Subject: New desk robot, request for a design

Hello,

We make small toys and gifts, with our own toolroom, parts shops and hand-assembly lines. Our shops want a mini touch-control robot for desks and for children of eight and up. It has no motors. The owner poses it by hand, touches its head, and it talks and shows light patterns in its eyes. We plan 100,000 a year, in several colour schemes from one set of tools.

It should feel solid, so we want 130 to 180 g with cells. It may be 135 mm high, 105 mm wide with its arms down and 60 mm deep. It must stand by itself, also on a surface tilted 10 degrees.

Head, arms, hands, legs and feet should all pose. Head and arms should turn right round, elbows bend at least 60 degrees, legs swing at least 40 degrees forward and back, and feet tilt at least 25 degrees each way. Every pose must hold, even when the robot is picked up by one foot. A hand should carry a slim pen, 7 mm thick and 10 g.

Power is 4.5 V from LR44 cells (11.6 x 5.4 mm), which our shops stock. We expect an hour of play at a mean of 0.2 W. It should fall asleep within a minute when nobody plays.

Children will drop it from a desk and pull at it. A foot pushed sideways with 15 N must not bend for good. The cells must stay shut in against a pull of 90 N and come out only with a tool, and the fastener must not get lost. EN 71 and EN IEC 62115 apply.

This is a mid-priced gift. Cost matters, but not at the expense of how it feels in the hand.

Kind regards,
Product manager

**Design reasoning**

**What the brief asks of the joints**

1. *The hardest pose is the robot held level by one boot.* About 125 g then hangs on that ankle, with its centre up to some 42 mm away, arms and free leg raised: 0.125 x 9.81 x 42 = 52 N mm. The hip carries up to about 30 N mm, since the body also hangs to one side of it. A 10 g pen, 37.5 mm from the shoulder, adds only 0.01 x 9.81 x 37.5 = 3.7 N mm. The ankles therefore aim at 100 N mm, hips, shoulders and neck at 90, and elbows at 45. Fingers still turn these easily.

**Weight low, electronics high**

2. *Torso and boots are zinc, the head is ABS.* The castings weigh about 95 g by estimate. In ABS they would weigh about 15 g, and the toy about 70 g, far below 130. A zinc head fails the other way: a 1 mm sphere of 26 mm radius weighs 4π x 26² x 0.0066 = 56 g, against some 14 g in plastic, which takes the toy past 180 g. It would also screen the touch sensor.

3. *Heavy boots keep it standing.* The centre of mass lies about 47 mm up and the heel 12 mm behind the ankle, so it tips back at about 14 degrees. Plastic boots would raise the centre to about 61 mm and leave 11 degrees, hardly any margin.

4. *All electrics sit in the 54 mm head.* Cells in the chest would need wires through a neck that turns without end. They don't fit either: the neck liner ends at z 54 and the waist begins at z 46, which leaves 8 mm. A row of cells is 11.6 mm high, and laid flat side by side the three are wider than the chest. With everything in the head, no wire crosses a joint.

**Five joints closed by two screws**

5. *Neck, shoulders and hips are acetal balls.* Crossed pins would give only two of a ball's three turns, and add a link and pins at each joint. The limb balls are 8 mm and the neck's is 10.4 mm. Torso mouths of 7.1 and 9.1 mm retain the shoulders and neck; the hips' slots, about 5.4 mm wide at the ball, retain the legs.

6. *A soft liner sets the friction.* In a hard seat, an error of 0.05 mm decides between loose and jammed. A TPE liner is squeezed 0.25 mm, so the same error changes the squeeze by a fifth. Each liner clips on its ball before the limb is laid into the front torso. The rear torso then closes all five joints.

7. *The leg's stem is sized by the sideways push.* The hip slot's lip stops the stem about 31 mm above the sole: 15 x 31 = 465 N mm. The stem is 4.6 mm across, with a core of about 2.2 mm and a section modulus of 9.1 mm³, so it sees 51 N/mm². Acetal yields at about 65. A 4 mm stem would see 81.

**Elbows, hands and feet**

8. *The elbow has a hard mouth and a soft saddle.* A 7 mm ball sits behind a 5.6 mm mouth in the split forearm. A TPE saddle presses it into its seat with 0.4 mm of squeeze. A notch lets the arm bend 70 degrees, to one side only.

9. *The hand is one soft piece.* The forearm closes round its 5 mm peg in a 4.8 mm hole, which gives friction, and the peg's soft 7.6 mm head keeps it in; how hard a pull it withstands is to be tested. Four claws leave about 6.2 mm between them on the diagonal, so they grip a 7 mm pen.

10. *The ankle turns on a cast pin.* An O-ring of 11 x 1.5 mm is squeezed to 1.2 mm between boot and leg. The screw pulls the boot halves on to fixed faces, so it doesn't set the friction.

**A head that listens, talks and keeps its cells**

11. *Touch:* a 13 mm copper foil lies under the crown plate, with up to 2.1 mm of ABS over it.

12. *Eyes:* 18 LEDs shine through a light guide and a black mask, which keeps each dot apart. A tinted PC lens covers them.

13. *Sound and power:* a 20 mm speaker sits behind holes at the back. The power button stands only 0.3 mm proud, so on a flat floor the ear beside it lands first.

14. *Cells:* three LR44 lie in a row, in a well 19.4 mm long with a coil spring. The door has a hook at one end and an M2 screw at the other. The screw's 1.4 mm neck is free in a 1.7 mm hole that its thread cannot slip through. A brass insert takes repeated opening.

**Making it at 100,000 a year**

- Six zinc castings: hot-chamber die casting, tumbled and painted. Torso and boots split on flat seams, so bosses, seats and screw recesses all lie along the pull. Most cores have 2 degrees of draft.
- ABS and PC pieces: injection moulding. Colour comes from resin and paint, so one set of tools serves every scheme.
- Neck post, upper arms and leg links: moulded acetal, with cored balls to avoid thick lumps.
- Liners, elbow saddles and hands: moulded TPE. The liners' fingers and the hands' claws spring off the steel.
- Two FR4 boards, a blanked foil, stamped contacts and a coiled spring.
- Bought: cells, speaker, switch, plugs and sockets, O-rings, insert, door screw and 14 tapping screws of 2 mm.

**Putting it together**

1. Lay bezel, lens, mask and light guide in the front shell, and screw the main board down on them.
2. Fit insert, contacts, spring, speaker, button and its board in the rear shell.
3. Stick on the foil and plug it in. Lay in ears and neck post, plug in the harness and close the head with the two lower screws.
4. Push in the crown's tabs, and drive the two upper screws through them.
5. Build the forearms round saddle, upper arm and hand, and glue them shut.
6. Put O-ring and leg on each outer boot, add the inner half and two screws.
7. Glue on the chest panel. Clip on the liners, lay limbs and head in the front torso and screw on the rear torso.
8. Fit the cells, hook in the door and drive its screw.

For service, six leads have spare length between their clip and the plug, so the rear shell can lie beside the open head. The loop is stowed by hand in the left ear. Forearms are glued shut round their joints, so an arm is replaced whole.

**Check against the brief**

- Size: met, 94 wide, 54 deep and 120 mm high, against 105, 60 and 135.
- Mass: met, 152 g with cells, within 130 to 180.
- Standing at 10 degrees: about 14 by estimate; to be tested.
- Head turns right round: met, the neck's ball has no stop and no wire crosses it.
- Arms turn right round: missed with the head facing forward. They do so only with the head turned aside, because the ears are in the way. This is the price of a big head on a short body. Question to the buyer: may the owner have to turn the head aside first? If not, the ears must become slimmer before release, which leaves less room for the stowed leads, and the power button must be sunk into the shell, since the ear would no longer land before it. The model still has the thicker ears and the proud button.
- Elbow 70, hips 45 each way, ankles 30 each way: met, against 60, 40 and 25. Hands turn without end: met, on a round peg. A full swivel of a foot needs the legs apart.
- Holding every pose: the ankle has about twice what it needs, but all slip torques are estimates; to be tested, also after wear.
- Pen of 7 mm and 10 g: to be tested.
- 15 N on a foot: met by calculation in the leg's stem with the foot level; it yields at about 19 N, a thin margin. Not shown with the toe tilted down 30 degrees: a push at its tip gives 15 x 40.7 = 610 N mm and 67 N/mm², above yield, unless the hip turns first. That must be worked out before release, and the stem made thicker if it doesn't. The ankle's eye and the hip's seat are to be tested.
- Touch, speech and eye patterns: to be tested.
- 4.5 V: met, 3 x 1.5 V. One hour at 0.2 W, about 45 mA: to be tested with fresh cells.
- Sleep within a minute: met, set to 40 s.
- Cells: tool needed and screw captive, met. Pull of 90 N: to be tested.
- Fall from a desk, pulling at head and limbs, EN 71 and EN IEC 62115: to be tested.
- Colours from one set of tools: met.
- Cost: not costed.

design.py (build123d, millimetres) builds the pieces and their assembly, and ends with product, the parts list, where each made piece names the folder of its shop programs. Its other words: bodies: what moves as one, the first standing still; joins: how the copies of a body hold; joints: a tree, each at 0 in the pose drawn; holds_by: the pair that keeps a setting, or hand, or load; springs: their two ends; cables: drawn only; order: each copy with the way it comes from, and how far; show: about six seconds of the product at work; yearly: how many are made in a year; spec: the ratings, loads, sizes and flows of such a product; turn: leaves its place by turning; drives: what moves each axis; tools: tool points with their payload. Part 1 of 2:

FILE: design.py
"""Ruby: a hand-posed desk robot with a die-cast body and a touch-controlled talking head."""

import math
from functools import cache

from build123d import *


# ---- Skeleton (the face looks toward -Y; left and right are the robot's own)
head_z = 92
neck_z = 60.8
shoulder_x, shoulder_z = 15.7, 56.1
hip_x, hip_z = 11.5, 37.2
ankle_z = 15.3
sides = (1, -1)  # left, right
arm_angle = 27  # forearm, out from plumb
hand_turn = 20

# ---- General
mould_draft, least_draft = 1, 0.7
core_draft = 2  # inside the zinc castings
play = 0.1  # a side, between hard pieces that locate each other
snug = 0.05  # a side, round soft pieces and where the head's screws close the shells on the neck post
lead_in = 0.3

# ---- Tapping screws, 2 mm pan head with cross recess
screw_d, screw_head_d, screw_head_h = 2, 3.8, 1.66
pilot_d, zinc_pilot_d, clear_d, recess_d = 1.6, 1.8, 2.3, 4.5
boss_d, tube_d = 4.2, 6.7
spigot_h = 0.8  # a boss enters the tube of the other half

# ---- Head
head_r = 27
head_wall = 1.6
room_r = head_r - head_wall
lip_t, lip_h, lip_top = 0.8, 1, -22.6  # lip along the lower seam
head_screw_x, head_screw_y, head_screw_z = 13.2, 2.8, 18.8
upper_screws, lower_screws = ([(s * head_screw_x, z) for s in sides] for z in (head_screw_z, -head_screw_z))
head_screws = upper_screws + lower_screws
ear_seat, ear_end, ear_tip = 21, 31, 33
ear_r, ear_rim_r = 15.9, 13.4
ear_hole_r, ear_flange_r, ear_bore_r = 15, 15.8, 13.8
ear_wall, ear_flange_t, ear_key_w = 1.4, 1.1, 2
ear_ring_r, ear_ring_w, ear_ring_gap = 9.3, 1.3, 3
relief = 0.3
crown_t, crown_w, crown_edge, crown_corner = 1.1, 32, 14.8, 4
crown_border, crown_rim = 1.6, 0.25
crown_tail, crown_tail_r = 13.5, 12  # the rounded rear end leaves the upper screws open
crown_pad_d, crown_pad_z, crown_gap = 14, 26, 0.05
tab_w, tab_t, tab_end = 4.6, 1.3, 16.2  # the crown's tabs, which the upper head screws pass through
foil_d, foil_t = 13, 0.3
deck_d, deck_t, deck_slot_w, foil_lead_y = 16, 1.4, 3, 4  # the front shell's deck under the foil

# ---- Visor
visor_w, visor_h, visor_z, visor_corner, visor_bow = 32, 22, -3, 6.5, 0.9
visor_y, bezel_w = -22, 1.6
bezel_flange, lens_flange = 1, 0.6
lens_r = 26.6
lens_gate_x = visor_w / 2 - bezel_w + 0.15
lens_seat_r, lens_back_r, mask_back_r = 26, 25, 23.9
dot, dot_pitch_x, dot_pitch_z, eye_gap = 1.6, 3.7, 2.5, 14
dots = [(e * eye_gap / 2 + i * dot_pitch_x, visor_z + k * dot_pitch_z) for e in (-1, 1) for i in (-1, 0, 1) for k in (-1, 0, 1)]
guide_w, guide_h, guide_t, guide_lift, guide_pin = 26.4, 9, 1.2, 1.2, 1.55

# ---- Electrics
board_y, board_t, board_w, board_h = -14, 1, 30, 20
board_screw_dz, board_tab_w, board_hole_d = 14.4, 6.5, 2.2
board_screws = [(0, visor_z + s * board_screw_dz) for s in (-1, 1)]
harness_at, foil_plug_at = (-8.5, visor_z - 5.5), (10, visor_z + 5.5)
socket_h, socket_t, plug_grip = 4.25, 2.9, 0.04  # JST SH, top entry
cell_d, cell_h, cell_count = 11.6, 5.4, 3  # IEC LR44
cell_y, cell_z = 14.5, -8
contact_t, contact_w, contact_h, contact_corner, tail_w, tail_fold = 0.3, 13.6, 7, 0.8, 2.6, 3
ramp_w, ramp_z, ramp_l, ramp_angle = 5, 7.7, 1.4, 30  # the contact's top leans back, and leads the last cell in
groove_w = 0.5  # the contact's edges stand in grooves of the well's side walls
spring_d, spring_wire, spring_fitted, spring_free = 6, 0.45, 2.6, 5.2  # presses with 1.4 to 2.7 N over the cells' IEC heights
well_l = cell_count * cell_h + spring_fitted + 2 * contact_t
well_w, well_wall, well_floor_t = 12, 2, 1.3
well_floor = cell_y - cell_d / 2 - play
door_t, door_ledge, door_gap = 1.2, 1.2, 0.25
mark_w, mark_depth = 0.6, 0.2  # polarity signs in the well's floor
door_screw_x, door_cup_d, door_cup_y = 14.4, 6.7, 17.2
hook_w, hook_t, hook_l, toe_t, hook_land_r = 8, 2, 1.4, 1.4, 22.6
door_screw_l, door_thread_l, door_neck_d, door_hole_d = 6, 2.5, 1.4, 1.7  # captive M2 screw: its neck is free in the door, its thread is not
insert_d, insert_l, insert_boss_d = 3, 3, 6.4  # brass heat-set insert, M2, drawn at its stock hole size without the knurl
insert_y = door_cup_y - door_thread_l - play  # the undone thread has room between insert and door
lead_d, clip_at, clip_l, clip_t, clip_h = 0.6, (3, -3.4), 3, 1.1, 2.6  # the clip that holds the six leads
speaker_d, speaker_t, speaker_y, speaker_z = 20, 3.2, 13, 10.6
sound_d, sound_pitch, sound_z = 1.5, 3, 8
button_x, button_z, button_d, button_proud, button_flange_y = -15, 3, 4, 0.3, 16
button_float = 0.35  # free lift, so that no stack of tolerances holds the switch down
bridge_w, bridge_l, bridge_span, button_stroke = 4.6, 11, 8, 0.7  # the bridge's feet stay off the board through the switch's longest travel
key_board_y, key_board_w, key_board_t, key_screw_dz, key_pad_x = 12, 6, 1.6, 7.2, 1.3
key_screws = [(button_x, button_z + s * key_screw_dz) for s in (-1, 1)]
switch_w, switch_h, switch_top, switch_travel = 5.2, 0.8, 1.5, 0.25  # Alps SKQG

# ---- Neck
neck_ball_d, neck_d, neck_mouth_d = 10.4, 7.4, 9.1
shelf_z, shelf_t, shelf_w, neck_key, neck_core_d = -21.8, 1.7, 13.2, 4.6, 4

# ---- Torso. Rows: height, half width, half depth, fullness, rise of the sides
chest_rows = [(44.8, 8.6, 5.9, 2.2, 0), (45.1, 10.2, 7.3, 2.2, 0), (46.2, 11.5, 8.3, 2.3, 0), (48.3, 12.9, 9.4, 2.3, 0),
              (51.5, 13.8, 10.2, 2.4, 0), (55, 14.1, 10.5, 2.4, 0), (58.5, 14, 10.2, 2.4, 0.3), (61.3, 13.6, 9.6, 2.4, 0.9),
              (62.9, 12.7, 8.8, 2.4, 1.5), (63.5, 11, 7.6, 2.4, 1.5), (63.7, 7.5, 5.6, 2.3, 0.8), (63.9, 3, 3, 2, 0)]
waist_rows = [(42.5, 9.4, 6.6, 2.2, 0), (46.2, 9.4, 6.6, 2.2, 0)]
pelvis_rows = [(33.1, 1.5, 1.1, 2, 0), (33.7, 4.6, 3.2, 2, 0), (35.5, 7.4, 5.3, 2.1, 0), (38.5, 9.5, 6.8, 2.2, 0),
               (41.5, 10.4, 7.4, 2.2, 0), (43.2, 10.4, 7.4, 2.2, 0), (43.8, 9.9, 7, 2.2, 0), (44, 8.6, 5.9, 2.2, 0)]
torso_room_rows = [(34.4, 1.2, 1, 2, 0), (35.2, 3.9, 3, 2.2, 0), (38, 5.2, 5.1, 2.8, 0), (41.5, 5.2, 5.7, 3, 0),
                   (44.7, 7.8, 5.4, 2.3, 0), (47.8, 10.6, 7.3, 2.3, 0), (50.5, 11.4, 8.2, 2.4, 0), (55, 9.4, 8.6, 3.4, 0),
                   (58.5, 10, 8.4, 3.2, 0), (61.2, 10.8, 7.6, 2.6, 0.5), (62.1, 8, 6, 2.4, 0.6), (62.3, 3, 3, 2, 0)]
lobe_x, lobe_z, lobe_r, lobe_long, lobe_lean = 11.9, 37.2, 6.5, 7.1, 35
shoulder_boss_r, shoulder_boss_out, shoulder_boss_lean = 7, 3.1, 13
torso_blend, panel_proud = 1.2, 0.5
panel_sunk = 0.7
panel_bottom, panel_band = 44.9, 48.2
panel_edge = [(0, 60.6), (3.6, 59), (5.2, 55.5), (7.3, 51.4), (11, 48.8), (16, panel_band)]
badge_z, badge_d, badge_top = 55.4, 6.2, 11.6
panel_pegs, peg_d = [(x, 50.5) for x in (-6.3, 6.3)], 2
torso_screws, torso_screw_y = [(0, 49.4), (0, 39.8)], 2.6

# ---- Ball joints: shoulders, hips and neck slip at about 90 N mm, by estimate
ball_d, ball_mouth_d = 8, 7.1
liner_t, liner_squeeze = 1.2, 0.25  # 50 Shore A, squeezed 17%; a liner fills 70% of the room round its ball
finger_reach, finger_gap, finger_root = 0.14, 0.375, 0.375  # past the centre, apart, and behind the centre, in ball diameters
seam_groove_w, seam_groove_depth = 1.6, 0.5  # keeps a liner's back clear of the torso's seam
pip_d, pip_h, stud_d, seat_play = 2.2, 1, 2.4, 0.1
hip_swing, hip_splay, ankle_swing = 45, 6, 30

# ---- Arm
rod_d, rod_rise, rod_run, rod_bend_r = 4.5, 14, 3.4, 4.2
collar_d, collar_t, collar_drop = 7.2, 2.2, 1.9
elbow_rod_d = 4.2
elbow_ball_d, elbow_drop = 7, 8.3  # below the collar
forearm_top, forearm_belly, wrist_z = 5.5, -2.3, -11.1  # from the elbow ball's centre
forearm_top_r, forearm_r, wrist_r = 5.4, 8, 7.1
seam_z, seam_angle, cuff_proud = -2.3, 35, 0.15
notch_w, elbow_bend, elbow_rock = 4.8, 70, 16
pad_w, pad_top, pad_bottom = 6.6, 0.6, -9.3
cup_tube_r, cup_room_r, cup_floor_t, cuff_floor_t = 6, 4.6, 1.2, 1.8
cup_pins, cup_pin_d, cup_pin_l = [(-5.6, -3.4), (4.75, 2.7)], 1.4, 1.5
socket_w, socket_l, socket_top, socket_bottom, socket_room = 6.6, 4.8, -1.6, -5.4, 0.6
elbow_squeeze = 0.4  # 70 Shore A, squeezed 17%: the elbow slips at about 45 N mm, by estimate
wrist_peg_d, wrist_head_d, wrist_head_t, wrist_grip = 5, 7.6, 2.2, 0.2
hand_core_d, hand_core_end = 1.6, -4
drum_d, drum_h, drum_band_top, drum_band_h = 12.4, 6.4, -2, 1.8
claw_root_r, claw_r, claw_knuckle, claw_sleeve_end, claw_tip = 4.6, 6.6, -10.8, -13.8, -15.8

# ---- Leg and boot
stem_d, stem_blend, leg_collar_d, leg_collar_top = 4.6, 0.5, 6.7, 28.7
eye_r, eye_w = 7.6, 6.8
hub_d, ankle_pin_d, ankle_spigot, ankle_play, eye_web, leg_core_d, stem_core_d = 8, 4.4, 1.2, 0.3, 1.6, 3, 2.3
ring_bore, ring_cord, ring_room = 11, 1.5, 1.2  # O-ring on the eye's rim, squeezed 20%: the ankle slips at about 100 N mm
ring_seat_r, ring_seat_w = 5.3, 1.5
boot_half_w, boot_lean, boot_edge_r = 10.3, 3, 2
boot_top_r, heel_y = 9.6, 11.7
instep_top, instep_foot, toe_joint = (-9.6, 21), (-13, 13), (-4.2, 0)
sole_band_h, sole_band_proud = 4.3, 0.4
boot_slot_w, boot_slot_angle, boot_gap = 7.3, 54, 0.1
boot_ring_z, boot_ring_r, boot_ring_w, boot_ring_gap = 11.7, 5.9, 1.3, 2.4
instep_tab_w, instep_tab_l, instep_tab_proud = 8, 5.4, 0.5
toe_y = -7.4
toe_rows = [(-1, 9.4, 16, 2.6, 0), (3, 9.4, 15.8, 2.6, 0), (6.5, 9.3, 14.6, 2.6, 0), (9.5, 8.9, 12.4, 2.6, 0),
            (11.8, 7.7, 9.4, 2.6, 0), (13.1, 5.2, 6, 2.5, 0), (13.6, 2, 2.5, 2.2, 0)]
toe_screw_at = (-10.6, 5.9)
boot_wall, toe_screw_x, ankle_screw_x = 1, 2.8, 6.4


def sin(angle):
    return math.sin(math.radians(angle))


def cos(angle):
    return math.cos(math.radians(angle))


def tan(angle):
    return math.tan(math.radians(angle))


def leg_of(hypotenuse, other):
    return math.sqrt(hypotenuse ** 2 - other ** 2)


# The upper arm's centre line, from the shoulder ball: out and up, round the bend, down to the elbow ball.
arm_way = Vector(sin(arm_angle), 0, -cos(arm_angle))
rod_way = Vector(cos(rod_rise), 0, sin(rod_rise))
bend_start = rod_way * rod_run
bend_end = bend_start + Vector(sin(rod_rise) + cos(arm_angle), 0, sin(arm_angle) - cos(rod_rise)) * rod_bend_r
collar_at = bend_end + arm_way * collar_drop
elbow_at = collar_at + arm_way * elbow_drop
cuff_floor = wrist_z + cuff_floor_t
tail_flat = well_floor_t + tail_fold + (0.75 * math.pi - 2) * contact_t
well_back = well_floor - well_floor_t
ramp_foot = well_floor + contact_h + 0.3
deck_z = crown_pad_z - foil_t
door_l, door_w = well_l + 2 * door_ledge, well_w + 2 * door_ledge


# ======== Shapes that several pieces use

def front_plane(y=0.0):
    """Sketch plane across Y with X to the right and Z up; it looks toward -Y."""
    return Plane.XZ.offset(-y)


def pin(start, way, d, length, taper=mould_draft):
    """A round pin or hole, d across at start, that narrows on its way."""
    return Solid.make_cone(d / 2, d / 2 - length * tan(taper), length, Plane(start, z_dir=way))


def pin_y(at, d, y0, y1, taper=mould_draft):
    return pin((at[0], y0, at[1]), (0, y1 - y0, 0), d, abs(y1 - y0), taper)


def pin_x(at, d, x0, x1, taper=core_draft):
    return pin((x0, *at), (x1 - x0, 0, 0), d, abs(x1 - x0), taper)


def bar(plane, w, h, length, taper=mould_draft, r=0.0):
    """A rib, pad or pocket, w by h on the plane, that narrows on its way; a negative length runs behind the plane."""
    with BuildPart() as part:
        for along, less in ((0, 0), (length, abs(length) * tan(taper))):
            with BuildSketch(plane.offset(along)):
                RectangleRounded(w - 2 * less, h - 2 * less, r - less) if r else Rectangle(w - 2 * less, h - 2 * less)
        loft(ruled=True)
    return part.part


def bar_y(at, w, h, y0, y1, taper=mould_draft, r=0.0):
    return bar(Plane((at[0], y0, at[1]), x_dir=(1, 0, 0), z_dir=(0, -1, 0)), w, h, y0 - y1, taper, r)


def turned(*points):
    """A body of revolution about Z through (radius, height) points."""
    with BuildPart() as part:
        with BuildSketch(Plane.XZ):
            Polygon(*points, align=None)
        revolve(axis=Axis.Z)
    return part.part


def globe(r):
    """A ball with its poles on X and its seam at the bottom."""
    return Solid.make_sphere(r, Plane((0, 0, 0), x_dir=(0, 0, -1), z_dir=(1, 0, 0)))


def oval(z, a, b, n, rise, y=0.0):
    """A level section, a by b from its centre; n = 2 is an ellipse, more is fuller; its sides stand higher by rise."""
    points = []
    for angle in range(90, 450, 15):
        r = (abs(cos(angle)) ** n + abs(sin(angle)) ** n) ** (-1 / n)
        points.append((a * r * cos(angle), y + b * r * sin(angle), z + rise * (r * cos(angle)) ** 2))
    return Wire([Edge.make_spline(points, periodic=True, parameters=list(range(25)))])


def evenly(rows, step=1.2):
    """Rows at even steps, on curves that pass through the given ones and never overshoot them."""
    steps = [math.dist(a[:2], b[:2]) for a, b in zip(rows, rows[1:])]
    rates = [[(v - u) / h for u, v in zip(a, b)] for a, b, h in zip(rows, rows[1:], steps)]
    slopes = [rates[0], *([2 * p * q / (p + q) if p * q > 0 else 0 for p, q in zip(a, b)] for a, b in zip(rates, rates[1:])), rates[-1]]
    out, count = [], round(sum(steps) / step)
    for i in range(count + 1):
        s, k = i * sum(steps) / count, 0
        while k < len(steps) - 1 and s > steps[k]:
            s, k = s - steps[k], k + 1
        t, h = s / steps[k], steps[k]
        out.append([(1 + 2 * t) * (1 - t) ** 2 * a + t * (1 - t) ** 2 * h * p + t * t * (3 - 2 * t) * b + t * t * (t - 1) * h * q
                    for a, b, p, q in zip(rows[k], rows[k + 1], slopes[k], slopes[k + 1])])
    return out


def lofted(rows, y=0.0):
    return Solid.make_loft([oval(*row, y) for row in (evenly(rows) if len(rows) > 2 else rows)])


def grown(rows, by):
    """The rows of a surface that lies that far outside the given one."""
    out = []
    for k, (z, a, b, n, rise) in enumerate(rows):
        before, after = rows[max(k - 1, 0)], rows[min(k + 1, len(rows) - 1)]
        way = Vector(after[0] - before[0], (before[1] + before[2] - after[1] - after[2]) / 2).normalized() * by
        out.append((z + way.Y, a + way.X, b + way.X, n, rise))
    return out


def pilot(start, way, depth, d=pilot_d):
    """A cored pilot hole for a tapping screw, with its lead-in."""
    r = d / 2
    hole = turned((0, -0.5), (r + lead_in, -0.5), (r + lead_in, 0), (r, lead_in), (r - depth * tan(least_draft), depth), (0, depth))
    return Plane(start, z_dir=way) * hole


def screw_tube(start, way, seat, length, taper=mould_draft):
    """The bore of a screw tube, from its mouth at the seam: seat for the other half's boss, clearance hole, recess for the head."""
    r, recess = boss_d / 2 + play, recess_d / 2
    hole = turned((0, -0.5), (r + lead_in / 2, -0.5), (r + lead_in / 2, 0), (r, lead_in), (r, spigot_h), (clear_d / 2, spigot_h),
                  (clear_d / 2, seat), (recess, seat), (recess + (length - seat) * tan(taper), length), (0, length))
    return Plane(start, z_dir=way) * hole


def screw_boss(start, way, length, taper=mould_draft):
    """A boss that stands on its wall, length away, and passes the seam at start with a chamfered spigot."""
    r = boss_d / 2
    boss = turned((0, -spigot_h), (r - lead_in, -spigot_h), (r, lead_in - spigot_h), (r, 0), (r + length * tan(taper), length), (0, length))
    return Plane(start, z_dir=way) * boss


# ======== Head

def visor_prism(inset, taper=mould_draft):
    """The visor's outline with its bowed sides, inset all round, run along Y; it narrows toward the front by the taper."""
    with BuildPart() as part:
        for y in (-12, -30):
            less = inset + (visor_y - y) * tan(taper)
            a, b = visor_w / 2 - less, visor_h / 2 - less
            corners = [(sx * (a - visor_bow), visor_z + sz * (b - visor_bow)) for sx, sz in ((1, 1), (-1, 1), (-1, -1), (1, -1))]
            middles = [(0, visor_z + b), (-a, visor_z), (0, visor_z - b), (a, visor_z)]
            with BuildSketch(front_plane(y)) as outline:
                with BuildLine():
                    for k in range(4):
                        ThreePointArc(corners[k], middles[k], corners[(k + 1) % 4])
                make_face()
                fillet(outline.vertices(), visor_corner - less)
        loft(ruled=True)
    return part.part


def lip_band(inner_r, outer_r, height):
    """The step along the lower seam of the head, either side of the neck."""
    with BuildPart() as band:
        add(pin_y((0, 0), 2 * outer_r, 0, height, 3))
        add(pin_y((0, 0), 2 * inner_r, 0, height, -3), mode=Mode.SUBTRACT)
        with Locations((0, 0, lip_top + height - lip_h)):
            Box(60, 10, 20, align=(Align.CENTER, Align.CENTER, Align.MAX), mode=Mode.INTERSECT)
        Box(shelf_w + 2 * (2 * lip_h - height) - 1, 10, 60, mode=Mode.SUBTRACT)
    return band.part


def lip_rebate():
    return Pos(0, -0.05, 0) * lip_band(room_r - 0.3, room_r + lip_t + play, lip_h + 0.2)


def head_openings():
    """What the seam runs through: the ear holes and the neck hole."""
    with BuildPart() as tools:
        with Locations((ear_seat, 0, 0), (-ear_seat, 0, 0)):
            Cylinder(ear_hole_r, 4, rotation=(0, 90, 0))
        add(pin((0, 0, -29), (0, 0, 1), neck_d + 2 * snug, 29 + shelf_z - shelf_t, 0.01))
    return tools.part


@cache
def head_half():
    """The front half of the plain shell, with the end walls that hold the ears and the shelf that holds the neck post."""
    inner_x = ear_seat - ear_wall
    with BuildPart() as half:
        with BuildSketch(Plane.XZ):
            with BuildLine():
                rim, inner_rim = leg_of(head_r, ear_seat), leg_of(room_r, inner_x)
                ThreePointArc((-ear_seat, rim), (0, head_r), (ear_seat, rim))
                ThreePointArc((-inner_x, inner_rim), (0, room_r), (inner_x, inner_rim))
                for s in (-1, 1):
                    Polyline((s * ear_seat, rim), (s * (ear_seat + 0.1), ear_hole_r), (s * (inner_x + 0.05), ear_hole_r), (s * inner_x, inner_rim))
            make_face()
        revolve(axis=Axis.X, revolution_arc=180)
        with BuildPart():
            add(bar_y((0, shelf_z - 3), shelf_w, 6 + shelf_t, 0, -18, -least_draft))
            add(bar_y((0, shelf_z - 3 - shelf_t), shelf_w - 2 * shelf_t, 6 + shelf_t, 0, -18, least_draft), mode=Mode.SUBTRACT)
            add(globe(room_r + 0.5), mode=Mode.INTERSECT)
        with Locations((0, 0, shelf_z)):
            Box(neck_key + snug, neck_key + snug, 2 * shelf_t, rotation=(0, 0, 45), mode=Mode.SUBTRACT)
        add(head_openings(), mode=Mode.SUBTRACT)
    return half.part


def ear_key_notches():
    return bar_y((0, 0), 2 * ear_seat + 6, ear_key_w + 2 * play, -10, -ear_flange_r - play, 0)


def under_deck(level, rise=-1):
    """All below a level near the head's top; from the seam it slopes by the draft, forward always down, backward as rise says."""
    fall = 2 * deck_d * tan(least_draft)
    with BuildPart() as part:
        with BuildSketch(Plane.YZ):
            ridge = [(0, level)] if rise < 0 else []
            Polygon((-2 * deck_d, -30), (2 * deck_d, -30), (2 * deck_d, level + rise * fall), *ridge, (-2 * deck_d, level - fall), align=None)
        extrude(amount=30, both=True)
    return part.part


@cache
def make_front_shell():
    with BuildPart() as shell:
        add(head_half())
        with BuildPart():
            for x, z in lower_screws:
                add(screw_boss((x, 0, z), (0, -1, 0), 20, least_draft))
            for at in upper_screws:
                add(pin_y(at, boss_d, 0, -20, -least_draft))
            for x, z in head_screws:
                outward = Vector(x, 0, z).normalized()
                add(bar(Plane(Vector(x, -0.3, z) + outward * 2.5, x_dir=outward, z_dir=(0, -1, 0)), 2.6, 3.6, 16, -least_draft))
            for at in board_screws:
                add(pin_y(at, boss_d, board_y, -head_r, -least_draft))
            add(globe(room_r + 0.5), mode=Mode.INTERSECT)
        with BuildPart():  # deck for the foil, with a slot for its lead
            add(pin((0, 0, deck_z - 2 * deck_t), (0, 0, 1), deck_d, 2 * deck_t + 0.05, 0.01))
            add(under_deck(deck_z - deck_t, 1), mode=Mode.SUBTRACT)
            add(bar_y((0, deck_z), deck_slot_w, 8, foil_lead_y - deck_slot_w / 2, deck_d, -mould_draft), mode=Mode.SUBTRACT)
        add(under_deck(deck_z), mode=Mode.INTERSECT)
        add(lip_band(room_r + 0.02, room_r + lip_t, lip_h))
        for screws, mouth in ((lower_screws, spigot_h), (upper_screws, 0)):
            for x, z in screws:
                add(pilot((x, mouth, z), (0, -1, 0), 8.2 + mouth), mode=Mode.SUBTRACT)
        for x, z in board_screws:
            add(pilot((x, board_y, z), (0, -1, 0), 4.6), mode=Mode.SUBTRACT)
        add(visor_prism(-play), mode=Mode.SUBTRACT)
        add(ear_key_notches(), mode=Mode.SUBTRACT)
    return shell.part


def door_prism(grow):
    """The cell door's outline with the ear for its screw, run along Y."""
    with BuildPart() as part:
        with BuildSketch(front_plane(10)):
            with Locations((0, cell_z)):
                RectangleRounded(door_l + 2 * grow, door_w + 2 * grow, 2 + grow)
            with Locations((door_screw_x - 4, cell_z)):
                SlotCenterToCenter(8, door_cup_d + 0.4 + 2 * grow)
        extrude(amount=-20)
    return part.part


def roller(r):
    """A cylinder about the ears' axis. The door's hook and its land follow it, so that no load cams the hook out."""
    return Solid.make_cylinder(r, 2 * head_r, Plane((-head_r, 0, 0), x_dir=(0, -1, 0), z_dir=(1, 0, 0)))


def hook_room():
    """Where the door's hook goes under the shell; it opens into the hook's window over its whole height."""
    w = hook_l + 2 * lead_in + 0.1
    return bar_y((lead_in - (door_l + w) / 2, cell_z), w, hook_w + 1, well_back - 0.5, head_r, least_draft) & roller(hook_land_r)


def hook_window():
    return bar_y((hook_t - door_l / 2, cell_z), 2 * hook_t, hook_w + 0.4, ramp_foot, head_r, 0)


def cell_well():
    """The well, with the grooves that hold the contacts upright."""
    with BuildPart() as well:
        with BuildSketch(front_plane(well_floor)):
            with Locations((0, cell_z)):
                Rectangle(well_l, well_w)
            with Locations(*[(s * (well_l - groove_w) / 2, cell_z) for s in sides]):
                Rectangle(groove_w, contact_w + 2 * play)
        extrude(amount=well_floor - head_r - 1, taper=-least_draft)
    return well.part


def polarity_marks():
    """The outlines of the three cells as they go in, with a plus and a minus sign."""
    with BuildPart() as marks:
        with BuildSketch(front_plane(well_floor - mark_depth)):
            for k in range(cell_count):
                with Locations(((k - (cell_count - 1) / 2) * (cell_h - 1.2), cell_z)):
                    Rectangle(2.2, 5.6)
                    with Locations((-1.3, 0)):
                        Rectangle(mark_w, 3.6)
            for s in sides:
                with Locations((s * (well_l / 2 - 2.6), cell_z + well_w / 2 - 1.9)):
                    Rectangle(2.4, mark_w)
                    if s > 0:
                        Rectangle(mark_w, 2.4)
        extrude(amount=-1)
    return marks.part


def crown_openings():
    """In the rear shell: room for the deck, and the slots for the crown's tabs."""
    slots = [bar_y((x, tab_end + 6 - 2 * play), tab_w + 0.3, 12, -1, tab_t, least_draft) for x, _ in upper_screws]
    return [pin((0, 0, 20), (0, 0, 1), deck_d + 1, 9, 0.01), *slots]


def sound_holes():
    return [((i - (n - 1) / 2) * sound_pitch, sound_z + row * sound_pitch * sin(60)) for row, n in ((-1, 4), (0, 5), (1, 4)) for i in range(n)]


@cache
def make_rear_shell():
    well_at, screw_at, speaker_at, button_at = (0, cell_z), (door_screw_x, cell_z), (0, speaker_z), (button_x, button_z)
    with BuildPart() as shell:
        add(mirror(head_half(), Plane.XZ, mode=Mode.PRIVATE))
        with BuildPart():
            add(pin_y(speaker_at, speaker_d + 2.6, speaker_y - 2.4, head_r, -least_draft))
            add(pin_y(speaker_at, speaker_d + 4 * play, speaker_y, 0, -mould_draft), mode=Mode.SUBTRACT)
            add(pin_y(speaker_at, speaker_d - 1.8, speaker_y, head_r), mode=Mode.SUBTRACT)
            add(bar_y(well_at, well_l + 2 * well_wall, well_w + 2 * well_wall, well_back, head_r, -least_draft, 2))
            add(pin_y(screw_at, door_cup_d + 2.4, door_cup_y - head_wall, head_r, -mould_draft))
            add(pin_y(screw_at, insert_boss_d, insert_y - insert_l, door_cup_y, -least_draft))
            add(pin_y(button_at, button_d + 2.6, button_flange_y, head_r, -least_draft))
            for at in key_screws:
                add(pin_y(at, boss_d, key_board_y, head_r, -least_draft))
            for screws, mouth in ((lower_screws, 0), (upper_screws, tab_t)):
                for at in screws:
                    add(pin_y(at, tube_d, mouth, head_r, -least_draft))
            for s in (-1, 1):
                add(bar_y((s * (well_l / 2 + 1), cell_z - well_w / 2 - 1.4), 2.6, 2.6, well_back + 0.5, head_r, -least_draft))
                add(bar_y((clip_at[0], clip_at[1] + s * (lead_d + clip_t / 2 + 0.04)), clip_l, clip_t, well_back - clip_h, well_back + 0.5, -least_draft))
            add(globe(room_r + 0.5), mode=Mode.INTERSECT)
        add(lip_rebate(), mode=Mode.SUBTRACT)
        add(crown_openings(), mode=Mode.SUBTRACT)
        for x, z in head_screws:
            add(screw_tube((x, 0, z), (0, 1, 0), head_screw_y, 20, least_draft), mode=Mode.SUBTRACT)
        # Cell well with its signs, the recess behind the plus contact's ramp, and the slots for the contacts' tails
        add(cell_well(), mode=Mode.SUBTRACT)
        add(polarity_marks(), mode=Mode.SUBTRACT)
        add(bar_y((well_l / 2, cell_z), 2, ramp_w + 0.6, ramp_foot, head_r, -least_draft), mode=Mode.SUBTRACT)
        add(bar_y((well_l / 2 + 1.5, cell_z), 2.4, ramp_w - 0.6, door_cup_y, head_r, -least_draft), mode=Mode.SUBTRACT)
        with BuildSketch(front_plane(well_back - 1)):
            with Locations(*[(s * (well_l / 2 - 0.5), cell_z) for s in (-1, 1)]):
                Rectangle(1, tail_w + 0.2)
        extrude(amount=-well_floor_t - 1.5, mode=Mode.SUBTRACT)
        # Door seat and hook window; the insert goes in from inside, up to a shoulder
        add(door_prism(0) - globe(head_r - door_t), mode=Mode.SUBTRACT)
        add(hook_window(), mode=Mode.SUBTRACT)
        add(hook_room(), mode=Mode.SUBTRACT)
        add(pin_y(screw_at, door_cup_d + 0.1, door_cup_y, head_r, -mould_draft), mode=Mode.SUBTRACT)
        add(pin_y(screw_at, clear_d, insert_y, door_cup_y + 0.5, -15), mode=Mode.SUBTRACT)
        add(pin_y(screw_at, insert_d, insert_y, insert_y - insert_l - 1, -0.5), mode=Mode.SUBTRACT)
        # Sound holes, button guide and the pilots for the button board
        with BuildSketch(front_plane(18)):
            with Locations(*sound_holes()):
                Circle(sound_d / 2)
        extrude(amount=-10, mode=Mode.SUBTRACT)
        add(pin_y(button_at, button_d + 0.45, button_flange_y - 1, head_r, least_draft), mode=Mode.SUBTRACT)
        for x, z in key_screws:
            add(pilot((x, key_board_y, z), (0, 1, 0), 5), mode=Mode.SUBTRACT)
    return shell.part


def ear_dome_r():
    """Radius of the ball that the ear's dome is part of."""
    rise = ear_tip - ear_end + 0.6
    return (ear_rim_r ** 2 + rise ** 2) / (2 * rise)


@cache
def make_ear():
    """About Z, with heights counted from the head's centre."""
    base, groove_r, dome_r = ear_seat + 0.15, ear_hole_r - play, ear_dome_r()
    flange_top = ear_seat - ear_wall - play
    flange_end = flange_top - ear_flange_t
    bore_top = (ear_bore_r - 0.2, ear_tip - dome_r + leg_of(dome_r - ear_wall, ear_bore_r - 0.2))
    with BuildPart() as ear:
        with BuildSketch(Plane.XZ) as section:
            with BuildLine():
                RadiusArc((0, ear_tip), (ear_rim_r, ear_end - 0.6), dome_r)
                Polyline((ear_rim_r, ear_end - 0.6), (ear_rim_r + 0.4, ear_end), (ear_r, ear_end), (ear_r + 0.5, base + 2.2))
                RadiusArc((ear_r + 0.5, base + 2.2), (ear_r + 1.05, base + 0.25), -5)
                Polyline((ear_r + 1.05, base + 0.25), (ear_r + 1.05, base + 0.03), (groove_r, base - 0.02), (groove_r, flange_top + 0.05), (ear_flange_r, flange_top),
                         (ear_flange_r, flange_end + lead_in), (ear_flange_r - lead_in, flange_end), (ear_bore_r, flange_end), bore_top)
                RadiusArc(bore_top, (0, ear_tip - ear_wall), ear_wall - dome_r)
                Line((0, ear_tip - ear_wall), (0, ear_tip))
            make_face()
            fillet(section.vertices().sort_by_distance((ear_r, ear_end, 0))[0], 1.2)
        revolve(axis=Axis.Z)
        with BuildPart():  # broken ring
            with BuildSketch(Plane.XY.offset(ear_tip - ear_wall - 0.1)):
                Circle(ear_ring_r)
                Circle(ear_ring_r - ear_ring_w, mode=Mode.SUBTRACT)
                Rectangle(ear_ring_gap, 3 * ear_ring_r, mode=Mode.SUBTRACT)
            extrude(amount=2)
            with Locations((0, 0, ear_tip + relief - dome_r)):
                Sphere(dome_r, rotation=(0, 0, 90), mode=Mode.INTERSECT)
        with Locations((0, 0.8 - ear_flange_r, (base + flange_top) / 2)):  # key
            Box(ear_key_w, 1.4, base - flange_top + 0.3)
    return ear.part


def crown_prism(inset):
    """The crown's outline: as seen from the front, with the rear end as seen from above."""
    with BuildPart() as part:
        with BuildSketch(Plane.XY.offset(crown_edge + inset)) as plan:
            with Locations((0, crown_tail - inset)):
                Rectangle(crown_w - 2 * inset, 2 * head_r, align=(Align.CENTER, Align.MAX))
            fillet(plan.vertices().group_by(Axis.Y)[-1], crown_tail_r - inset)
        extrude(amount=20)
        with BuildPart(mode=Mode.SUBTRACT):
            with BuildSketch(front_plane(-1)):
                with Locations((0, crown_edge)):
                    Rectangle(crown_w + 2, 2 * crown_corner + 2)
                with Locations((0, crown_edge + 12)):
                    RectangleRounded(crown_w - 2 * inset, 24 - 2 * inset, crown_corner - inset, mode=Mode.SUBTRACT)
            extrude(amount=2 * head_r)
    return part.part


def tab_holes():
    return [pin_y(at, clear_d, -1, 2 * head_r, -0.01) for at in upper_screws]


@cache
def make_crown():
    with BuildPart() as crown:
        add(globe(head_r + crown_t + crown_rim))
        add(globe(head_r + crown_gap), mode=Mode.SUBTRACT)
        add(crown_prism(0), mode=Mode.INTERSECT)
        add(crown_prism(crown_border) - globe(head_r + crown_t), mode=Mode.SUBTRACT)
        with BuildPart():  # flat that lies on the foil, and the tabs
            add(pin((0, 0, crown_pad_z), (0, 0, 1), crown_pad_d, 3, -mould_draft))
            for x, _ in upper_screws:
                add(bar(Plane((x, tab_t / 2, tab_end)), tab_w - play, tab_t - 0.15, crown_pad_z - tab_end, -0.5))
            add(globe(head_r + crown_t / 2), mode=Mode.INTERSECT)
            add(tab_holes(), mode=Mode.SUBTRACT)
    return crown.part


@cache
def make_bezel():
    with BuildPart() as bezel:
        add(visor_prism(0) & globe(head_r + 0.05))
        add(visor_prism(-bezel_flange) & globe(room_r - 0.02))  # flange
        add(globe(room_r - 1), mode=Mode.SUBTRACT)
        add(visor_prism(bezel_w, -mould_draft), mode=Mode.SUBTRACT)
        add(visor_prism(bezel_w - lens_flange) & globe(lens_seat_r), mode=Mode.SUBTRACT)
    return bezel.part


@cache
def make_lens():
    with BuildPart() as lens:
        add(visor_prism(bezel_w + play) & globe(lens_r))
        add(visor_prism(bezel_w - lens_flange + play) & globe(lens_seat_r - 0.02))  # flange
        add(globe(lens_back_r), mode=Mode.SUBTRACT)
        add(bar_y((lens_gate_x + 1, visor_z), 2, 4, -19, -23, -mould_draft), mode=Mode.SUBTRACT)  # sinks the gate's stub
    return lens.part


@cache
def make_dot_mask():
    """A black hood from the board to the lens, with a square window for each dot."""
    inset = bezel_w - lens_flange + play
    with BuildPart() as mask:
        add(visor_prism(inset) & globe(lens_back_r - 0.02))
        add(visor_prism(inset + 1.1) & globe(mask_back_r), mode=Mode.SUBTRACT)
        split(bisect_by=front_plane(board_y))
        with BuildSketch(front_plane(board_y)):
            with Locations(*dots):
                Rectangle(dot, dot)
        extrude(amount=15, mode=Mode.SUBTRACT)
    return mask.part


@cache
def make_light_guide():
    """Stands on the board on two feet, and leads each LED to its window."""
    back = board_y - guide_lift
    with BuildPart() as guide:
        for at in dots:
            add(bar_y(at, guide_pin, guide_pin, back - guide_t, -head_r, 0.6))
        add(globe(lens_back_r - 2 * play), mode=Mode.INTERSECT)
        add(bar_y((0, visor_z), guide_w, guide_h, back, back - guide_t, 0))
        for s in (-1, 1):
            add(bar_y((s * (guide_w - guide_t) / 2, visor_z), guide_t, guide_h, back, board_y, 0))
    return guide.part


@cache
def make_cell_door():
    screw_at, edge = (door_screw_x, cell_z), door_gap - door_l / 2
    toe_top = hook_land_r - play
    with BuildPart() as door:
        add(door_prism(-door_gap))
        add(globe(head_r - door_t + 0.08), mode=Mode.SUBTRACT)
        add(pin_y(screw_at, door_cup_d - 0.7, door_cup_y, head_r, -mould_draft))
        # This rib holds the cells down, and braces the hook
        add(bar_y((-0.5, cell_z), cell_count * cell_h + 1, 1.1, cell_y + cell_d / 2 + 2 * play, head_r, -mould_draft))
        add(globe(head_r), mode=Mode.INTERSECT)
        with BuildPart():  # hook
            add(bar_y((edge + hook_t / 2, cell_z), hook_t, hook_w, ramp_foot, head_r, 0) & globe(head_r - door_t / 2))
            add(bar_y((edge, cell_z), 2 * (hook_l + door_gap), hook_w, ramp_foot, head_r, 0) & roller(toe_top))
            add(roller(toe_top - toe_t), mode=Mode.SUBTRACT)
        add(pin_y(screw_at, screw_head_d + 0.3, door_cup_y + door_t, head_r, -mould_draft), mode=Mode.SUBTRACT)
        add(pin_y(screw_at, door_hole_d, door_cup_y - 1, head_r, 0.01), mode=Mode.SUBTRACT)
    return door.part


@cache
def make_button():
    """About Z, from the pip that rests on the switch. Its top follows the head, so that a fall lands on the shell."""
    foot = key_board_y + switch_top
    flange, under, sole = button_flange_y - foot - button_float, 0.3, button_stroke - switch_top
    with BuildPart() as button:
        add(pin((0, 0, flange), (0, 0, 1), button_d, head_r - foot, least_draft))
        add(Pos(-button_x, button_z, -foot) * globe(head_r + button_proud), mode=Mode.INTERSECT)
        fillet(button.faces().filter_by(GeomType.SPHERE)[0].edges(), 0.4)
        with BuildPart():  # bridge over the switch; its feet are a backstop, and hug the screw bosses
            add(bar(Plane.XY.offset(flange), bridge_w, bridge_l, sole - flange))
            add(bar(Plane.XY.offset(under), bridge_w + 2, bridge_span, sole - under - 1, -mould_draft), mode=Mode.SUBTRACT)
            for s in sides:
                add(pin((0, s * key_screw_dz, flange), (0, 0, -1), boss_d + 0.5, flange - sole, -mould_draft), mode=Mode.SUBTRACT)
        add(bar(Plane((bridge_w / 2, 0, flange)), bridge_w + 0.4, 1.2, -1.2))  # lets it go in one way round only
        add(turned((0, 0), (1.2, 0), (1.3, under), (0, under)))
    return button.part


def neck_core():
    """The blind hole that keeps the ball's wall thin."""
    return pin((0, 0, -neck_ball_d / 2), (0, 0, 1), neck_core_d, neck_ball_d / 2 + head_z + shelf_z - neck_z - 2.2)


@cache
def make_neck_post():
    """About Z, from the centre of its ball."""
    shelf, r = head_z + shelf_z - neck_z, neck_d / 2
    under, over = shelf - shelf_t / 2 - snug, shelf + shelf_t / 2 + snug
    with BuildPart() as post:
        Sphere(neck_ball_d / 2)
        add(turned((0, 0), (r, 0), (r, under - 0.05), (0, under)))
        with Locations((0, 0, shelf)):  # square key and head
            Box(neck_key, neck_key, shelf_t + 1, rotation=(0, 0, 45))
        add(turned((0, over), (r, over + 0.05), (r, over + 1), (r - lead_in, over + 1.3), (0, over + 1.4)))
        add(neck_core(), mode=Mode.SUBTRACT)
    return post.part


# ======== Electrics

def board_outline():
    """Corners of the main board, about the visor's centre."""
    a, b, t, end = board_w / 2, board_h / 2, board_tab_w / 2, board_screw_dz + 2.7
    quarter = [(a, b - 2), (a - 2, b), (t + 4, b + 1), (t, end - 1.5), (t - 1.5, end)]
    upper = quarter + [(-x, y) for x, y in reversed(quarter)]
    return upper + [(-x, -y) for x, y in upper]


def key_board_outline():
    a, b = key_board_w / 2, key_screw_dz + 2.7
    upper = [(a, b - 1.5), (a - 1.5, b), (1.5 - a, b), (-a, b - 1.5)]
    return upper + [(-x, -y) for x, y in upper]


def bare_board(outline, screw_dz, thickness):
    with BuildPart() as board:
        with BuildSketch():
            Polygon(*outline, align=None)
            with Locations((0, screw_dz), (0, -screw_dz)):
                Circle(board_hole_d / 2, mode=Mode.SUBTRACT)
        extrude(amount=thickness)
    return board.part


def make_main_board():
    return bare_board(board_outline(), board_screw_dz, board_t)


def make_button_board():
    return bare_board(key_board_outline(), key_screw_dz, key_board_t)


def make_touch_foil():
    with BuildPart() as foil:
        with BuildSketch():
            Circle(foil_d / 2)
        extrude(amount=foil_t)
    return foil.part


def make_cell_contact(folded=True):
    """A plate on Z = 0 that stands up along Y from the well's floor; its tail is folded under the floor, toward +Z.

    It does not spring: the well's end wall backs it, and the coil spring presses the cells.
    """
    t, inside = contact_t, contact_t
    with BuildPart() as contact:
        with BuildSketch() as plate:
            Rectangle(contact_w, contact_h, align=(Align.CENTER, Align.MIN))
            fillet(plate.vertices().group_by(Axis.Y)[-1], contact_corner)
        extrude(amount=t)
        with BuildSketch(Plane.YZ):  # ramp
            with BuildLine():
                stem = Line((contact_h, t / 2), (ramp_z, t / 2))
                bend = JernArc(stem @ 1, stem % 1, inside + t / 2, -ramp_angle)
                PolarLine(bend @ 1, ramp_l, -ramp_angle)
            trace(line_width=t)
        extrude(amount=ramp_w / 2, both=True)
        with BuildSketch(Plane.YZ) as tail:
            if folded:
                Polygon((0, 0), (0, t), (-well_floor_t, t), (-well_floor_t, t + tail_fold), (-well_floor_t - t, t + tail_fold), (-well_floor_t - t, 0), align=None)
                fillet(tail.vertices().sort_by_distance((-well_floor_t, t, 0))[0], inside)
                fillet(tail.vertices().sort_by_distance((-well_floor_t - t, 0, 0))[0], inside + t)
            else:
                Rectangle(tail_flat, t, align=(Align.MAX, Align.MIN))
        extrude(amount=tail_w / 2, both=True)
    return contact.part


def make_cell_spring():
    with BuildPart() as spring:
        with BuildSketch():
            Circle(spring_d / 2)
            Circle(spring_d / 2 - spring_wire, mode=Mode.SUBTRACT)
        extrude(amount=spring_fitted)
    return spring.part


def make_cell():
    """IEC LR44, with its minus cap on Z = 0."""
    r = cell_d / 2
    return turned((0, 0), (4.2, 0), (4.4, 0.4), (r - 0.3, 0.4), (r, 0.7), (r, cell_h - 0.2), (r - 0.2, cell_h), (0, cell_h))


def make_door_insert():
    return turned((screw_d / 2, 0), (insert_d / 2, 0), (insert_d / 2, -insert_l), (screw_d / 2, -insert_l))


def make_speaker():
    """Its rim on Z = 0, the magnet toward +Z."""
    r = speaker_d / 2
    return turned((0, 0.3), (3.5, 0.7), (r - 1.2, 0.5), (r - 1.2, 0), (r, 0), (r, 1.8), (6, 2.2), (5.5, speaker_t), (0, speaker_t))


def make_switch_body():
    with BuildPart() as body:
        Box(switch_w, switch_w, switch_h, align=(Align.CENTER, Align.CENTER, Align.MIN))
        add(pin((0, 0, 0.2), (0, 0, 1), 2.1, 1, 0.01), mode=Mode.SUBTRACT)
    return body.part


def make_switch_stem():
    return turned((0, 0.2 + switch_travel), (1, 0.2 + switch_travel), (1, switch_top), (0, switch_top))


def make_socket(ways):
    """JST BM..B-SRSS-TB; the cavity lies off centre, which keys the plug."""
    with BuildPart() as socket:
        Box(ways + 2, socket_t, socket_h, align=(Align.CENTER, Align.CENTER, Align.MIN))
        with Locations((0, 0.2, 1.3)):
            Box(ways + 1, 1.8, socket_h, align=(Align.CENTER, Align.CENTER, Align.MIN), mode=Mode.SUBTRACT)
    return socket.part


def make_plug(ways):
    """JST SHR-..V-S-B with crimped contacts, drawn as it sits in its socket."""
    with BuildPart() as plug:
        with Locations((0, 0.2, 1.3)):
            Box(ways + 1, 1.8 + plug_grip, socket_h - 1.3, align=(Align.CENTER, Align.CENTER, Align.MIN))
        with Locations((0, 0, socket_h)):
            Box(ways + 2, 2.8, 2, align=(Align.CENTER, Align.CENTER, Align.MIN))
    return plug.part


def crossed(*shank):
    """A pan head with its cross recess, on the given shank."""
    head = screw_head_d / 2
    with BuildPart() as screw:
        add(turned(*shank, (head, 0), (head, 0.96), (1.3, screw_head_h), (0, screw_head_h)))
        with Locations((0, 0, screw_head_h)):
            Box(2, 0.5, 1.8, mode=Mode.SUBTRACT)
            Box(0.5, 2, 1.8, mode=Mode.SUBTRACT)
    return screw.part


def make_screw(length):
    return crossed((0, -length), (0.2, -length), (screw_d / 2, 1.6 - length), (screw_d / 2, 0))


def make_door_screw():
    r, neck, tip = screw_d / 2, door_neck_d / 2, -door_screw_l
    return crossed((0, tip), (r - 0.25, tip), (r, tip + 0.25), (r, tip + door_thread_l), (neck, tip + door_thread_l), (neck, 0))


# ======== Torso

def liner_form(ball, grow=0.0):
    """The outside of a liner, or grown its pocket: a thimble over a ball at the origin, with its back toward +Z."""
    outer, rim = ball / 2 + liner_t, -finger_reach * ball - 4 * grow
    with BuildPart() as form:
        with BuildSketch(Plane.XZ):
            with BuildLine():
                RadiusArc((0, outer), (outer, 0), outer)
                Polyline((outer, 0), (outer + 0.02, rim + 2 * grow), (0, rim), (0, outer))
            make_face()
        revolve(axis=Axis.Z)
    return form.part


def liner_pip(grow=0.0):
    outer, r = neck_ball_d / 2 + liner_t, pip_d / 2 + grow
    return turned((0, outer - 0.6), (r, outer - 0.6), (r - 0.1, outer + pip_h + grow - 0.05), (0, outer + pip_h + grow))


def liner(ball):
    """Four fingers that clip over the ball's equator, so that it is laid in with its ball; the rubber bulges into the gaps between them."""
    with BuildPart() as part:
        add(liner_form(ball))
        Sphere(ball / 2 - liner_squeeze, mode=Mode.SUBTRACT)
        for w, h in ((finger_gap * ball, 2 * ball), (2 * ball, finger_gap * ball)):
            add(bar(Plane.XY.offset(finger_root * ball), w, h, -ball, -mould_draft), mode=Mode.SUBTRACT)
    return part.part


@cache
def make_ball_liner():
    with BuildPart() as part:
        add(liner(ball_d))
        with BuildPart(mode=Mode.SUBTRACT):
            Box(seam_groove_w, 2 * ball_d, 2 * ball_d)
            Box(2 * ball_d, seam_groove_w, 2 * ball_d)
            add(globe(ball_d / 2 + liner_t - seam_groove_depth), mode=Mode.SUBTRACT)
    return part.part


@cache
def make_neck_liner():
    return liner(neck_ball_d) + liner_pip()


def ball_pocket():
    """The pocket of a ball liner; a stud on each casting stands between two fingers, and keeps it from turning."""
    with BuildPart() as pocket:
        add(seam_back * liner_form(ball_d, snug))
        for s in sides:
            add(pin_y((0, stud_d / 2), stud_d, s * (ball_d / 2 + 0.2), s * ball_d, -core_draft), mode=Mode.SUBTRACT)
    return pocket.part

def seat_setback(ball, mouth_d):
    """How far a seat's centre lies behind its ball's: the ball bears at the mouth and is free elsewhere."""
    return leg_of(ball / 2 + seat_play, mouth_d / 2) - leg_of(ball / 2, mouth_d / 2)


def ball_seat(ball, mouth_d, reach):
    """The seat of a ball at the origin, with a mouth that flares toward +Z."""
    mouth = mouth_d / 2
    lip = leg_of(ball / 2, mouth)
    with BuildPart() as seat:
        with Locations((0, 0, -seat_setback(ball, mouth_d))):
            Sphere(ball / 2 + seat_play)
        add(turned((0, lip - 1), (mouth - tan(25), lip - 1), (mouth + (reach - lip) * tan(25), reach), (0, reach + 0.2)))
    return seat.part


def hip_slot():
    """The front half of the slot that the leg swings in, about the hip ball's centre."""
    with BuildPart() as slot:
        for depth in (0.4, 9):
            r = stem_d / 2 + 0.1 + depth * tan(hip_splay)
            run = depth * tan(hip_swing) + stem_d / 2 / cos(hip_swing) - r + 0.05
            back = r + (run + 1) * tan(core_draft)
            with BuildSketch(Plane.XY.offset(-depth)):
                with BuildLine():
                    Polyline((-r, -run), (-back, 1), (back, 1), (r, -run))
                    ThreePointArc((r, -run), (0, -run - r), (-r, -run))
                make_face()
        loft(ruled=True)
    return slot.part


def at_shoulder(side):
    """+Z points out along the shoulder boss."""
    return Pos(side * shoulder_x, 0, shoulder_z) * Rot(0, side * (90 - shoulder_boss_lean), 0)


def at_hip(side):
    return Pos(side * hip_x, 0, hip_z)


at_neck = Pos(0, 0, neck_z)
flipped = Rot(0, 180, 0)
seam_back = Rot(0, 0, 90)


@cache
def torso_seats():
    """The five ball seats with their mouths."""
    seats = [at_neck * seam_back * ball_seat(neck_ball_d, neck_mouth_d, 6)]
    for s in (-1, 1):
        seats += [at_shoulder(s) * seam_back * ball_seat(ball_d, ball_mouth_d, 5),
                  Pos(s * hip_x, 0, hip_z + seat_setback(ball_d, stem_d)) * seam_back * Solid.make_sphere(ball_d / 2 + seat_play),
                  at_hip(s) * hip_slot()]
    return seats


@cache
def liner_pockets():
    pockets = [at_neck * flipped * seam_back * (liner_form(neck_ball_d, snug) + liner_pip(snug))]
    for s in (-1, 1):
        pockets += [place * ball_pocket() for place in (at_shoulder(s) * flipped, at_hip(s))]
    return pockets


def hip_lobe():
    """An egg about Z."""
    with BuildPart() as lobe:
        with BuildSketch(Plane.YZ):
            Ellipse(lobe_r, lobe_long)
            split(bisect_by=Plane.YZ)
        revolve(axis=Axis.Z)
    return lobe.part


def shoulder_boss():
    with BuildPart() as boss:
        add(turned((0, -6), (shoulder_boss_r + 0.3, -6), (shoulder_boss_r - 0.2, shoulder_boss_out - 0.3), (0, shoulder_boss_out + 0.2)))
        fillet(boss.edges().filter_by(GeomType.CIRCLE).sort_by(Axis.Z)[-1], 1.8)
    return seam_back * boss.part


@cache
def torso_skin():
    """Chest with its shoulder bosses, waist, and pelvis with its hip lobes."""
    with BuildPart() as skin:
        with BuildPart() as chest:
            add(lofted(chest_rows))
            add([at_shoulder(s) * shoulder_boss() for s in sides])
            fillet([e for e in chest.edges().filter_by(GeomType.BSPLINE) if 5 < abs((e @ 0.5).X) < shoulder_x], torso_blend)
        with BuildPart() as pelvis:
            add(lofted(pelvis_rows))
            add([Pos(s * lobe_x, 0, lobe_z) * Rot(0, -s * lobe_lean, 0) * hip_lobe() for s in sides])
            fillet([e for e in pelvis.edges().filter_by(GeomType.BSPLINE) if 4 < abs((e @ 0.5).X) < hip_x], torso_blend)
        add(lofted(waist_rows))
    return skin.part


@cache
def chest_layer(by):
    """A surface that far outside the chest; a sunk one runs on down round the waist."""
    rows = grown(chest_rows, by)
    a, b, n = waist_rows[0][1] + 0.2 + by + panel_sunk, waist_rows[0][2] + 0.2 + by + panel_sunk, waist_rows[0][3]
    return lofted(rows if by > 0 else [(panel_bottom - 2, a, b, n, 0), (panel_bottom + 0.2, a + 0.05, b + 0.05, n, 0), *rows[2:]])


@cache
def torso_half():
    """The front half of the plain casting: skin, room, the rib behind the neck liner, and the seats."""
    with BuildPart() as half:
        add(torso_skin())
        split(bisect_by=Plane.XZ)
        with BuildPart(mode=Mode.SUBTRACT):
            add(lofted(torso_room_rows))
            add(bar_y((0, neck_z - neck_ball_d / 2 - liner_t - 0.1), 30, 2.8, 1, -12, -core_draft), mode=Mode.SUBTRACT)
            add(bar_y((0, neck_z - 9), 4, 3, 1, -12, -core_draft), mode=Mode.SUBTRACT)
        for tool in torso_seats() + liner_pockets():
            add(tool, mode=Mode.SUBTRACT)
    return half.part


def panel_prism(grow):
    """The chest panel's bell outline, run from the seam forward."""
    bottom = panel_bottom - 0.7 * bool(grow)
    with BuildPart() as part:
        with BuildSketch(front_plane(1)):
            with BuildLine():
                half = [(x + grow * (x > 0), z + grow) for x, z in panel_edge]
                edge = Spline(*[(-x, z) for x, z in half[:0:-1]], *half)
                Polyline(edge @ 1, (half[-1][0], bottom), (-half[-1][0], bottom), edge @ 0)
            make_face()
        extrude(amount=16, dir=(0, -1, 0))
    return part.part


def torso_inside():
    """A body that ends inside the torso's wall; bosses are trimmed to it."""
    return lofted(grown(torso_room_rows, 0.4))


@cache
def make_front_torso():
    with BuildPart() as torso:
        add(torso_half())
        for x, z in torso_screws:
            add(screw_boss((x, 0, z), (0, -1, 0), 12, core_draft) & torso_inside())
            add(pilot((x, spigot_h, z), (0, -1, 0), 5, zinc_pilot_d), mode=Mode.SUBTRACT)
        add(panel_prism(play) - chest_layer(-panel_sunk) & chest_layer(0.3), mode=Mode.SUBTRACT)
        for at in panel_pegs:
            add(pin_y(at, peg_d + 2 * play, -5.5, -12, -core_draft), mode=Mode.SUBTRACT)
    return torso.part


@cache
def make_rear_torso():
    with BuildPart() as torso:
        add(torso_half())
        add(chest_layer(panel_proud) - chest_layer(-panel_sunk) & bar_y((0, (panel_bottom + panel_band) / 2), 34, panel_band - panel_bottom, 0, -14))
        for x, z in torso_screws:
            add(pin_y((x, z), tube_d, 0, -12, -core_draft) & torso_inside())
            add(screw_tube((x, 0, z), (0, -1, 0), torso_screw_y, 14, core_draft), mode=Mode.SUBTRACT)
        mirror(about=Plane.XZ, mode=Mode.REPLACE)
    return torso.part


@cache
def make_chest_panel():
    with BuildPart() as panel:
        add(chest_layer(panel_proud))
        add(chest_layer(0.03 - panel_sunk), mode=Mode.SUBTRACT)
        add(panel_prism(0), mode=Mode.INTERSECT)
        split(bisect_by=front_plane(-play))
        r = badge_d / 2
        badge = turned((0, badge_top - 1.4), (r + 0.3, badge_top - 1.4), (r - 0.4, badge_top - 0.1), (r - 0.8, badge_top), (r - 1, badge_top - 0.15), (0, badge_top))
        add(Plane((0, 0, badge_z), z_dir=(0, -1, 0)) * badge)
        for at in panel_pegs:
            add(pin_y(at, peg_d, -6, -12, -mould_draft) & chest_layer(0))
    return panel.part


# ======== Arm

def cored_ball(d, at):
    """The two blind holes that keep a ball's walls thin, along the pull of its mould; their rims are broken, to spare the rubber."""
    r = d * 0.19
    rim = leg_of(d / 2, r)
    hole = turned((0, 0.8), (r - 0.05, 0.8), (r, rim - lead_in), (r + 3 * lead_in, rim + 2 * lead_in), (0, rim + 2 * lead_in))
    return [Plane(at, z_dir=(0, s, 0)) * hole for s in (-1, 1)]


@cache
def make_upper_arm():
    """From the centre of the shoulder ball."""
    with BuildPart() as arm:
        with BuildLine() as path:
            Line((0, 0, 0), bend_start)
            TangentArc(bend_start, bend_end, tangent=rod_way)
            Line(bend_end, collar_at)
        with BuildSketch(Plane((0, 0, 0), x_dir=(0, 1, 0), z_dir=rod_way)):
            Circle(rod_d / 2)
        sweep(path=path.wire())
        add(Solid.make_sphere(ball_d / 2, Plane((0, 0, 0), z_dir=-rod_way)))
        with BuildPart() as collar:
            r, t = collar_d / 2, collar_t / 2
            add(Plane(collar_at, z_dir=arm_way) * turned((0, -t - 0.05), (r, 0.05 - t), (r, t - 0.05), (0, t + 0.05)))
            fillet(collar.edges().filter_by(GeomType.CIRCLE), 0.45)
        add(Solid.make_cylinder(elbow_rod_d / 2, elbow_drop, Plane(collar_at, z_dir=arm_way)))
        add(Solid.make_sphere(elbow_ball_d / 2, Plane(elbow_at, z_dir=arm_way)))
        add(cored_ball(ball_d, Vector()) + cored_ball(elbow_ball_d, elbow_at), mode=Mode.SUBTRACT)
    return arm.part


def forearm_skin(grow):
    """The barrel about Z, from the centre of the elbow ball."""
    belly = (forearm_r + grow, forearm_belly)
    top, bottom = (forearm_top_r + grow, forearm_top), (wrist_r + grow, wrist_z + 0.1)
    with BuildPart() as skin:
        with BuildSketch(Plane.YZ) as section:
            with BuildLine():
                TangentArc(belly, top, tangent=(-tan(mould_draft), 1))
                Polyline(top, (0, forearm_top + 0.1), (0, wrist_z - 0.04), bottom)
                TangentArc(belly, bottom, tangent=(-tan(mould_draft), -1))
            make_face()
            fillet([section.vertices().sort_by_distance((*corner, 0))[0] for corner in (top, bottom)], 0.7)
        revolve(axis=Axis.Z)
    return skin.part


def seam_plane(draft):
    """The slanted seam of the +Y half; it rises toward the outside by the draft."""
    return Plane((0, 0, seam_z), z_dir=(-sin(seam_angle), -tan(draft), cos(seam_angle)))


def elbow_notch(width):
    """The way of the rod as the elbow bends toward -X."""
    way = Vector(-sin(elbow_bend), 0, cos(elbow_bend))
    r, drop = width / 2, elbow_rod_d / 2 + 0.02
    with BuildPart() as notch:
        with BuildSketch(Plane((0, 0, 0), x_dir=(0, -1, 0), z_dir=way)):
            with BuildLine():
                Polyline((-r, r - drop), (-r - 0.3, 9), (r + 0.3, 9), (r, r - drop))
                ThreePointArc((r, r - drop), (0, -drop), (-r, r - drop))
            make_face()
        extrude(amount=11, dir=way)
        split(bisect_by=Plane.YZ.offset(-0.5), keep=Keep.BOTTOM)
    return notch.part


def elbow_seat():
    """The ball's hard seat. Its mouth is narrower than the ball, and flares as far as the rod may rock."""
    def mouth(z):
        return (elbow_rod_d / 2 + 0.03) / cos(elbow_rock) + z * tan(elbow_rock)

    lip = elbow_ball_d / 2 * cos(elbow_rock + math.degrees(math.asin((elbow_rod_d + 0.06) / elbow_ball_d)))
    with BuildPart() as seat:
        with Locations((0, 0, -seat_setback(elbow_ball_d, 2 * mouth(lip)))):
            Sphere(elbow_ball_d / 2 + seat_play, rotation=(0, 0, -90))
        add(Rot(0, 0, -90) * turned((0, 0), (mouth(0), 0), (mouth(forearm_top + 1), forearm_top + 1), (0, forearm_top + 1)))
    return seat.part


@cache
def cup_half():
    """The +Y half of the elbow cup, without its pins."""
    r, end, roof = cup_tube_r, cuff_floor + play, socket_bottom - cup_floor_t
    with BuildPart() as cup:
        add(forearm_skin(-cuff_proud))
        split(bisect_by=seam_plane(mould_draft))
        add(turned((0, end - 0.08), (r - 0.1 - lead_in / 2, end + 0.02), (r - 0.1, end + lead_in), (r + 0.01, 2.8), (0, 2.8)))  # spigot
        split(bisect_by=Plane.XZ, keep=Keep.BOTTOM)
        add(elbow_seat(), mode=Mode.SUBTRACT)
        add(elbow_notch(notch_w), mode=Mode.SUBTRACT)
        # Pocket for the socket, and room for the head of the wrist peg
        add(bar_y((0, (socket_top + socket_bottom + play) / 2), socket_w + 2 * play, socket_top + play - socket_bottom,
                  0, socket_l / 2 + socket_room, 0.5), mode=Mode.SUBTRACT)
        add(turned((0, wrist_z), (cup_room_r, wrist_z), (cup_room_r, roof - 0.08), (0, roof)), mode=Mode.SUBTRACT)
    return cup.part


@cache
def make_elbow_cup():
    with BuildPart() as cup:
        add(cup_half())
        for at in cup_pins:
            add(pin_y(at, cup_pin_d + 2 * snug, 0, cup_pin_l + 0.2), mode=Mode.SUBTRACT)
    return cup.part
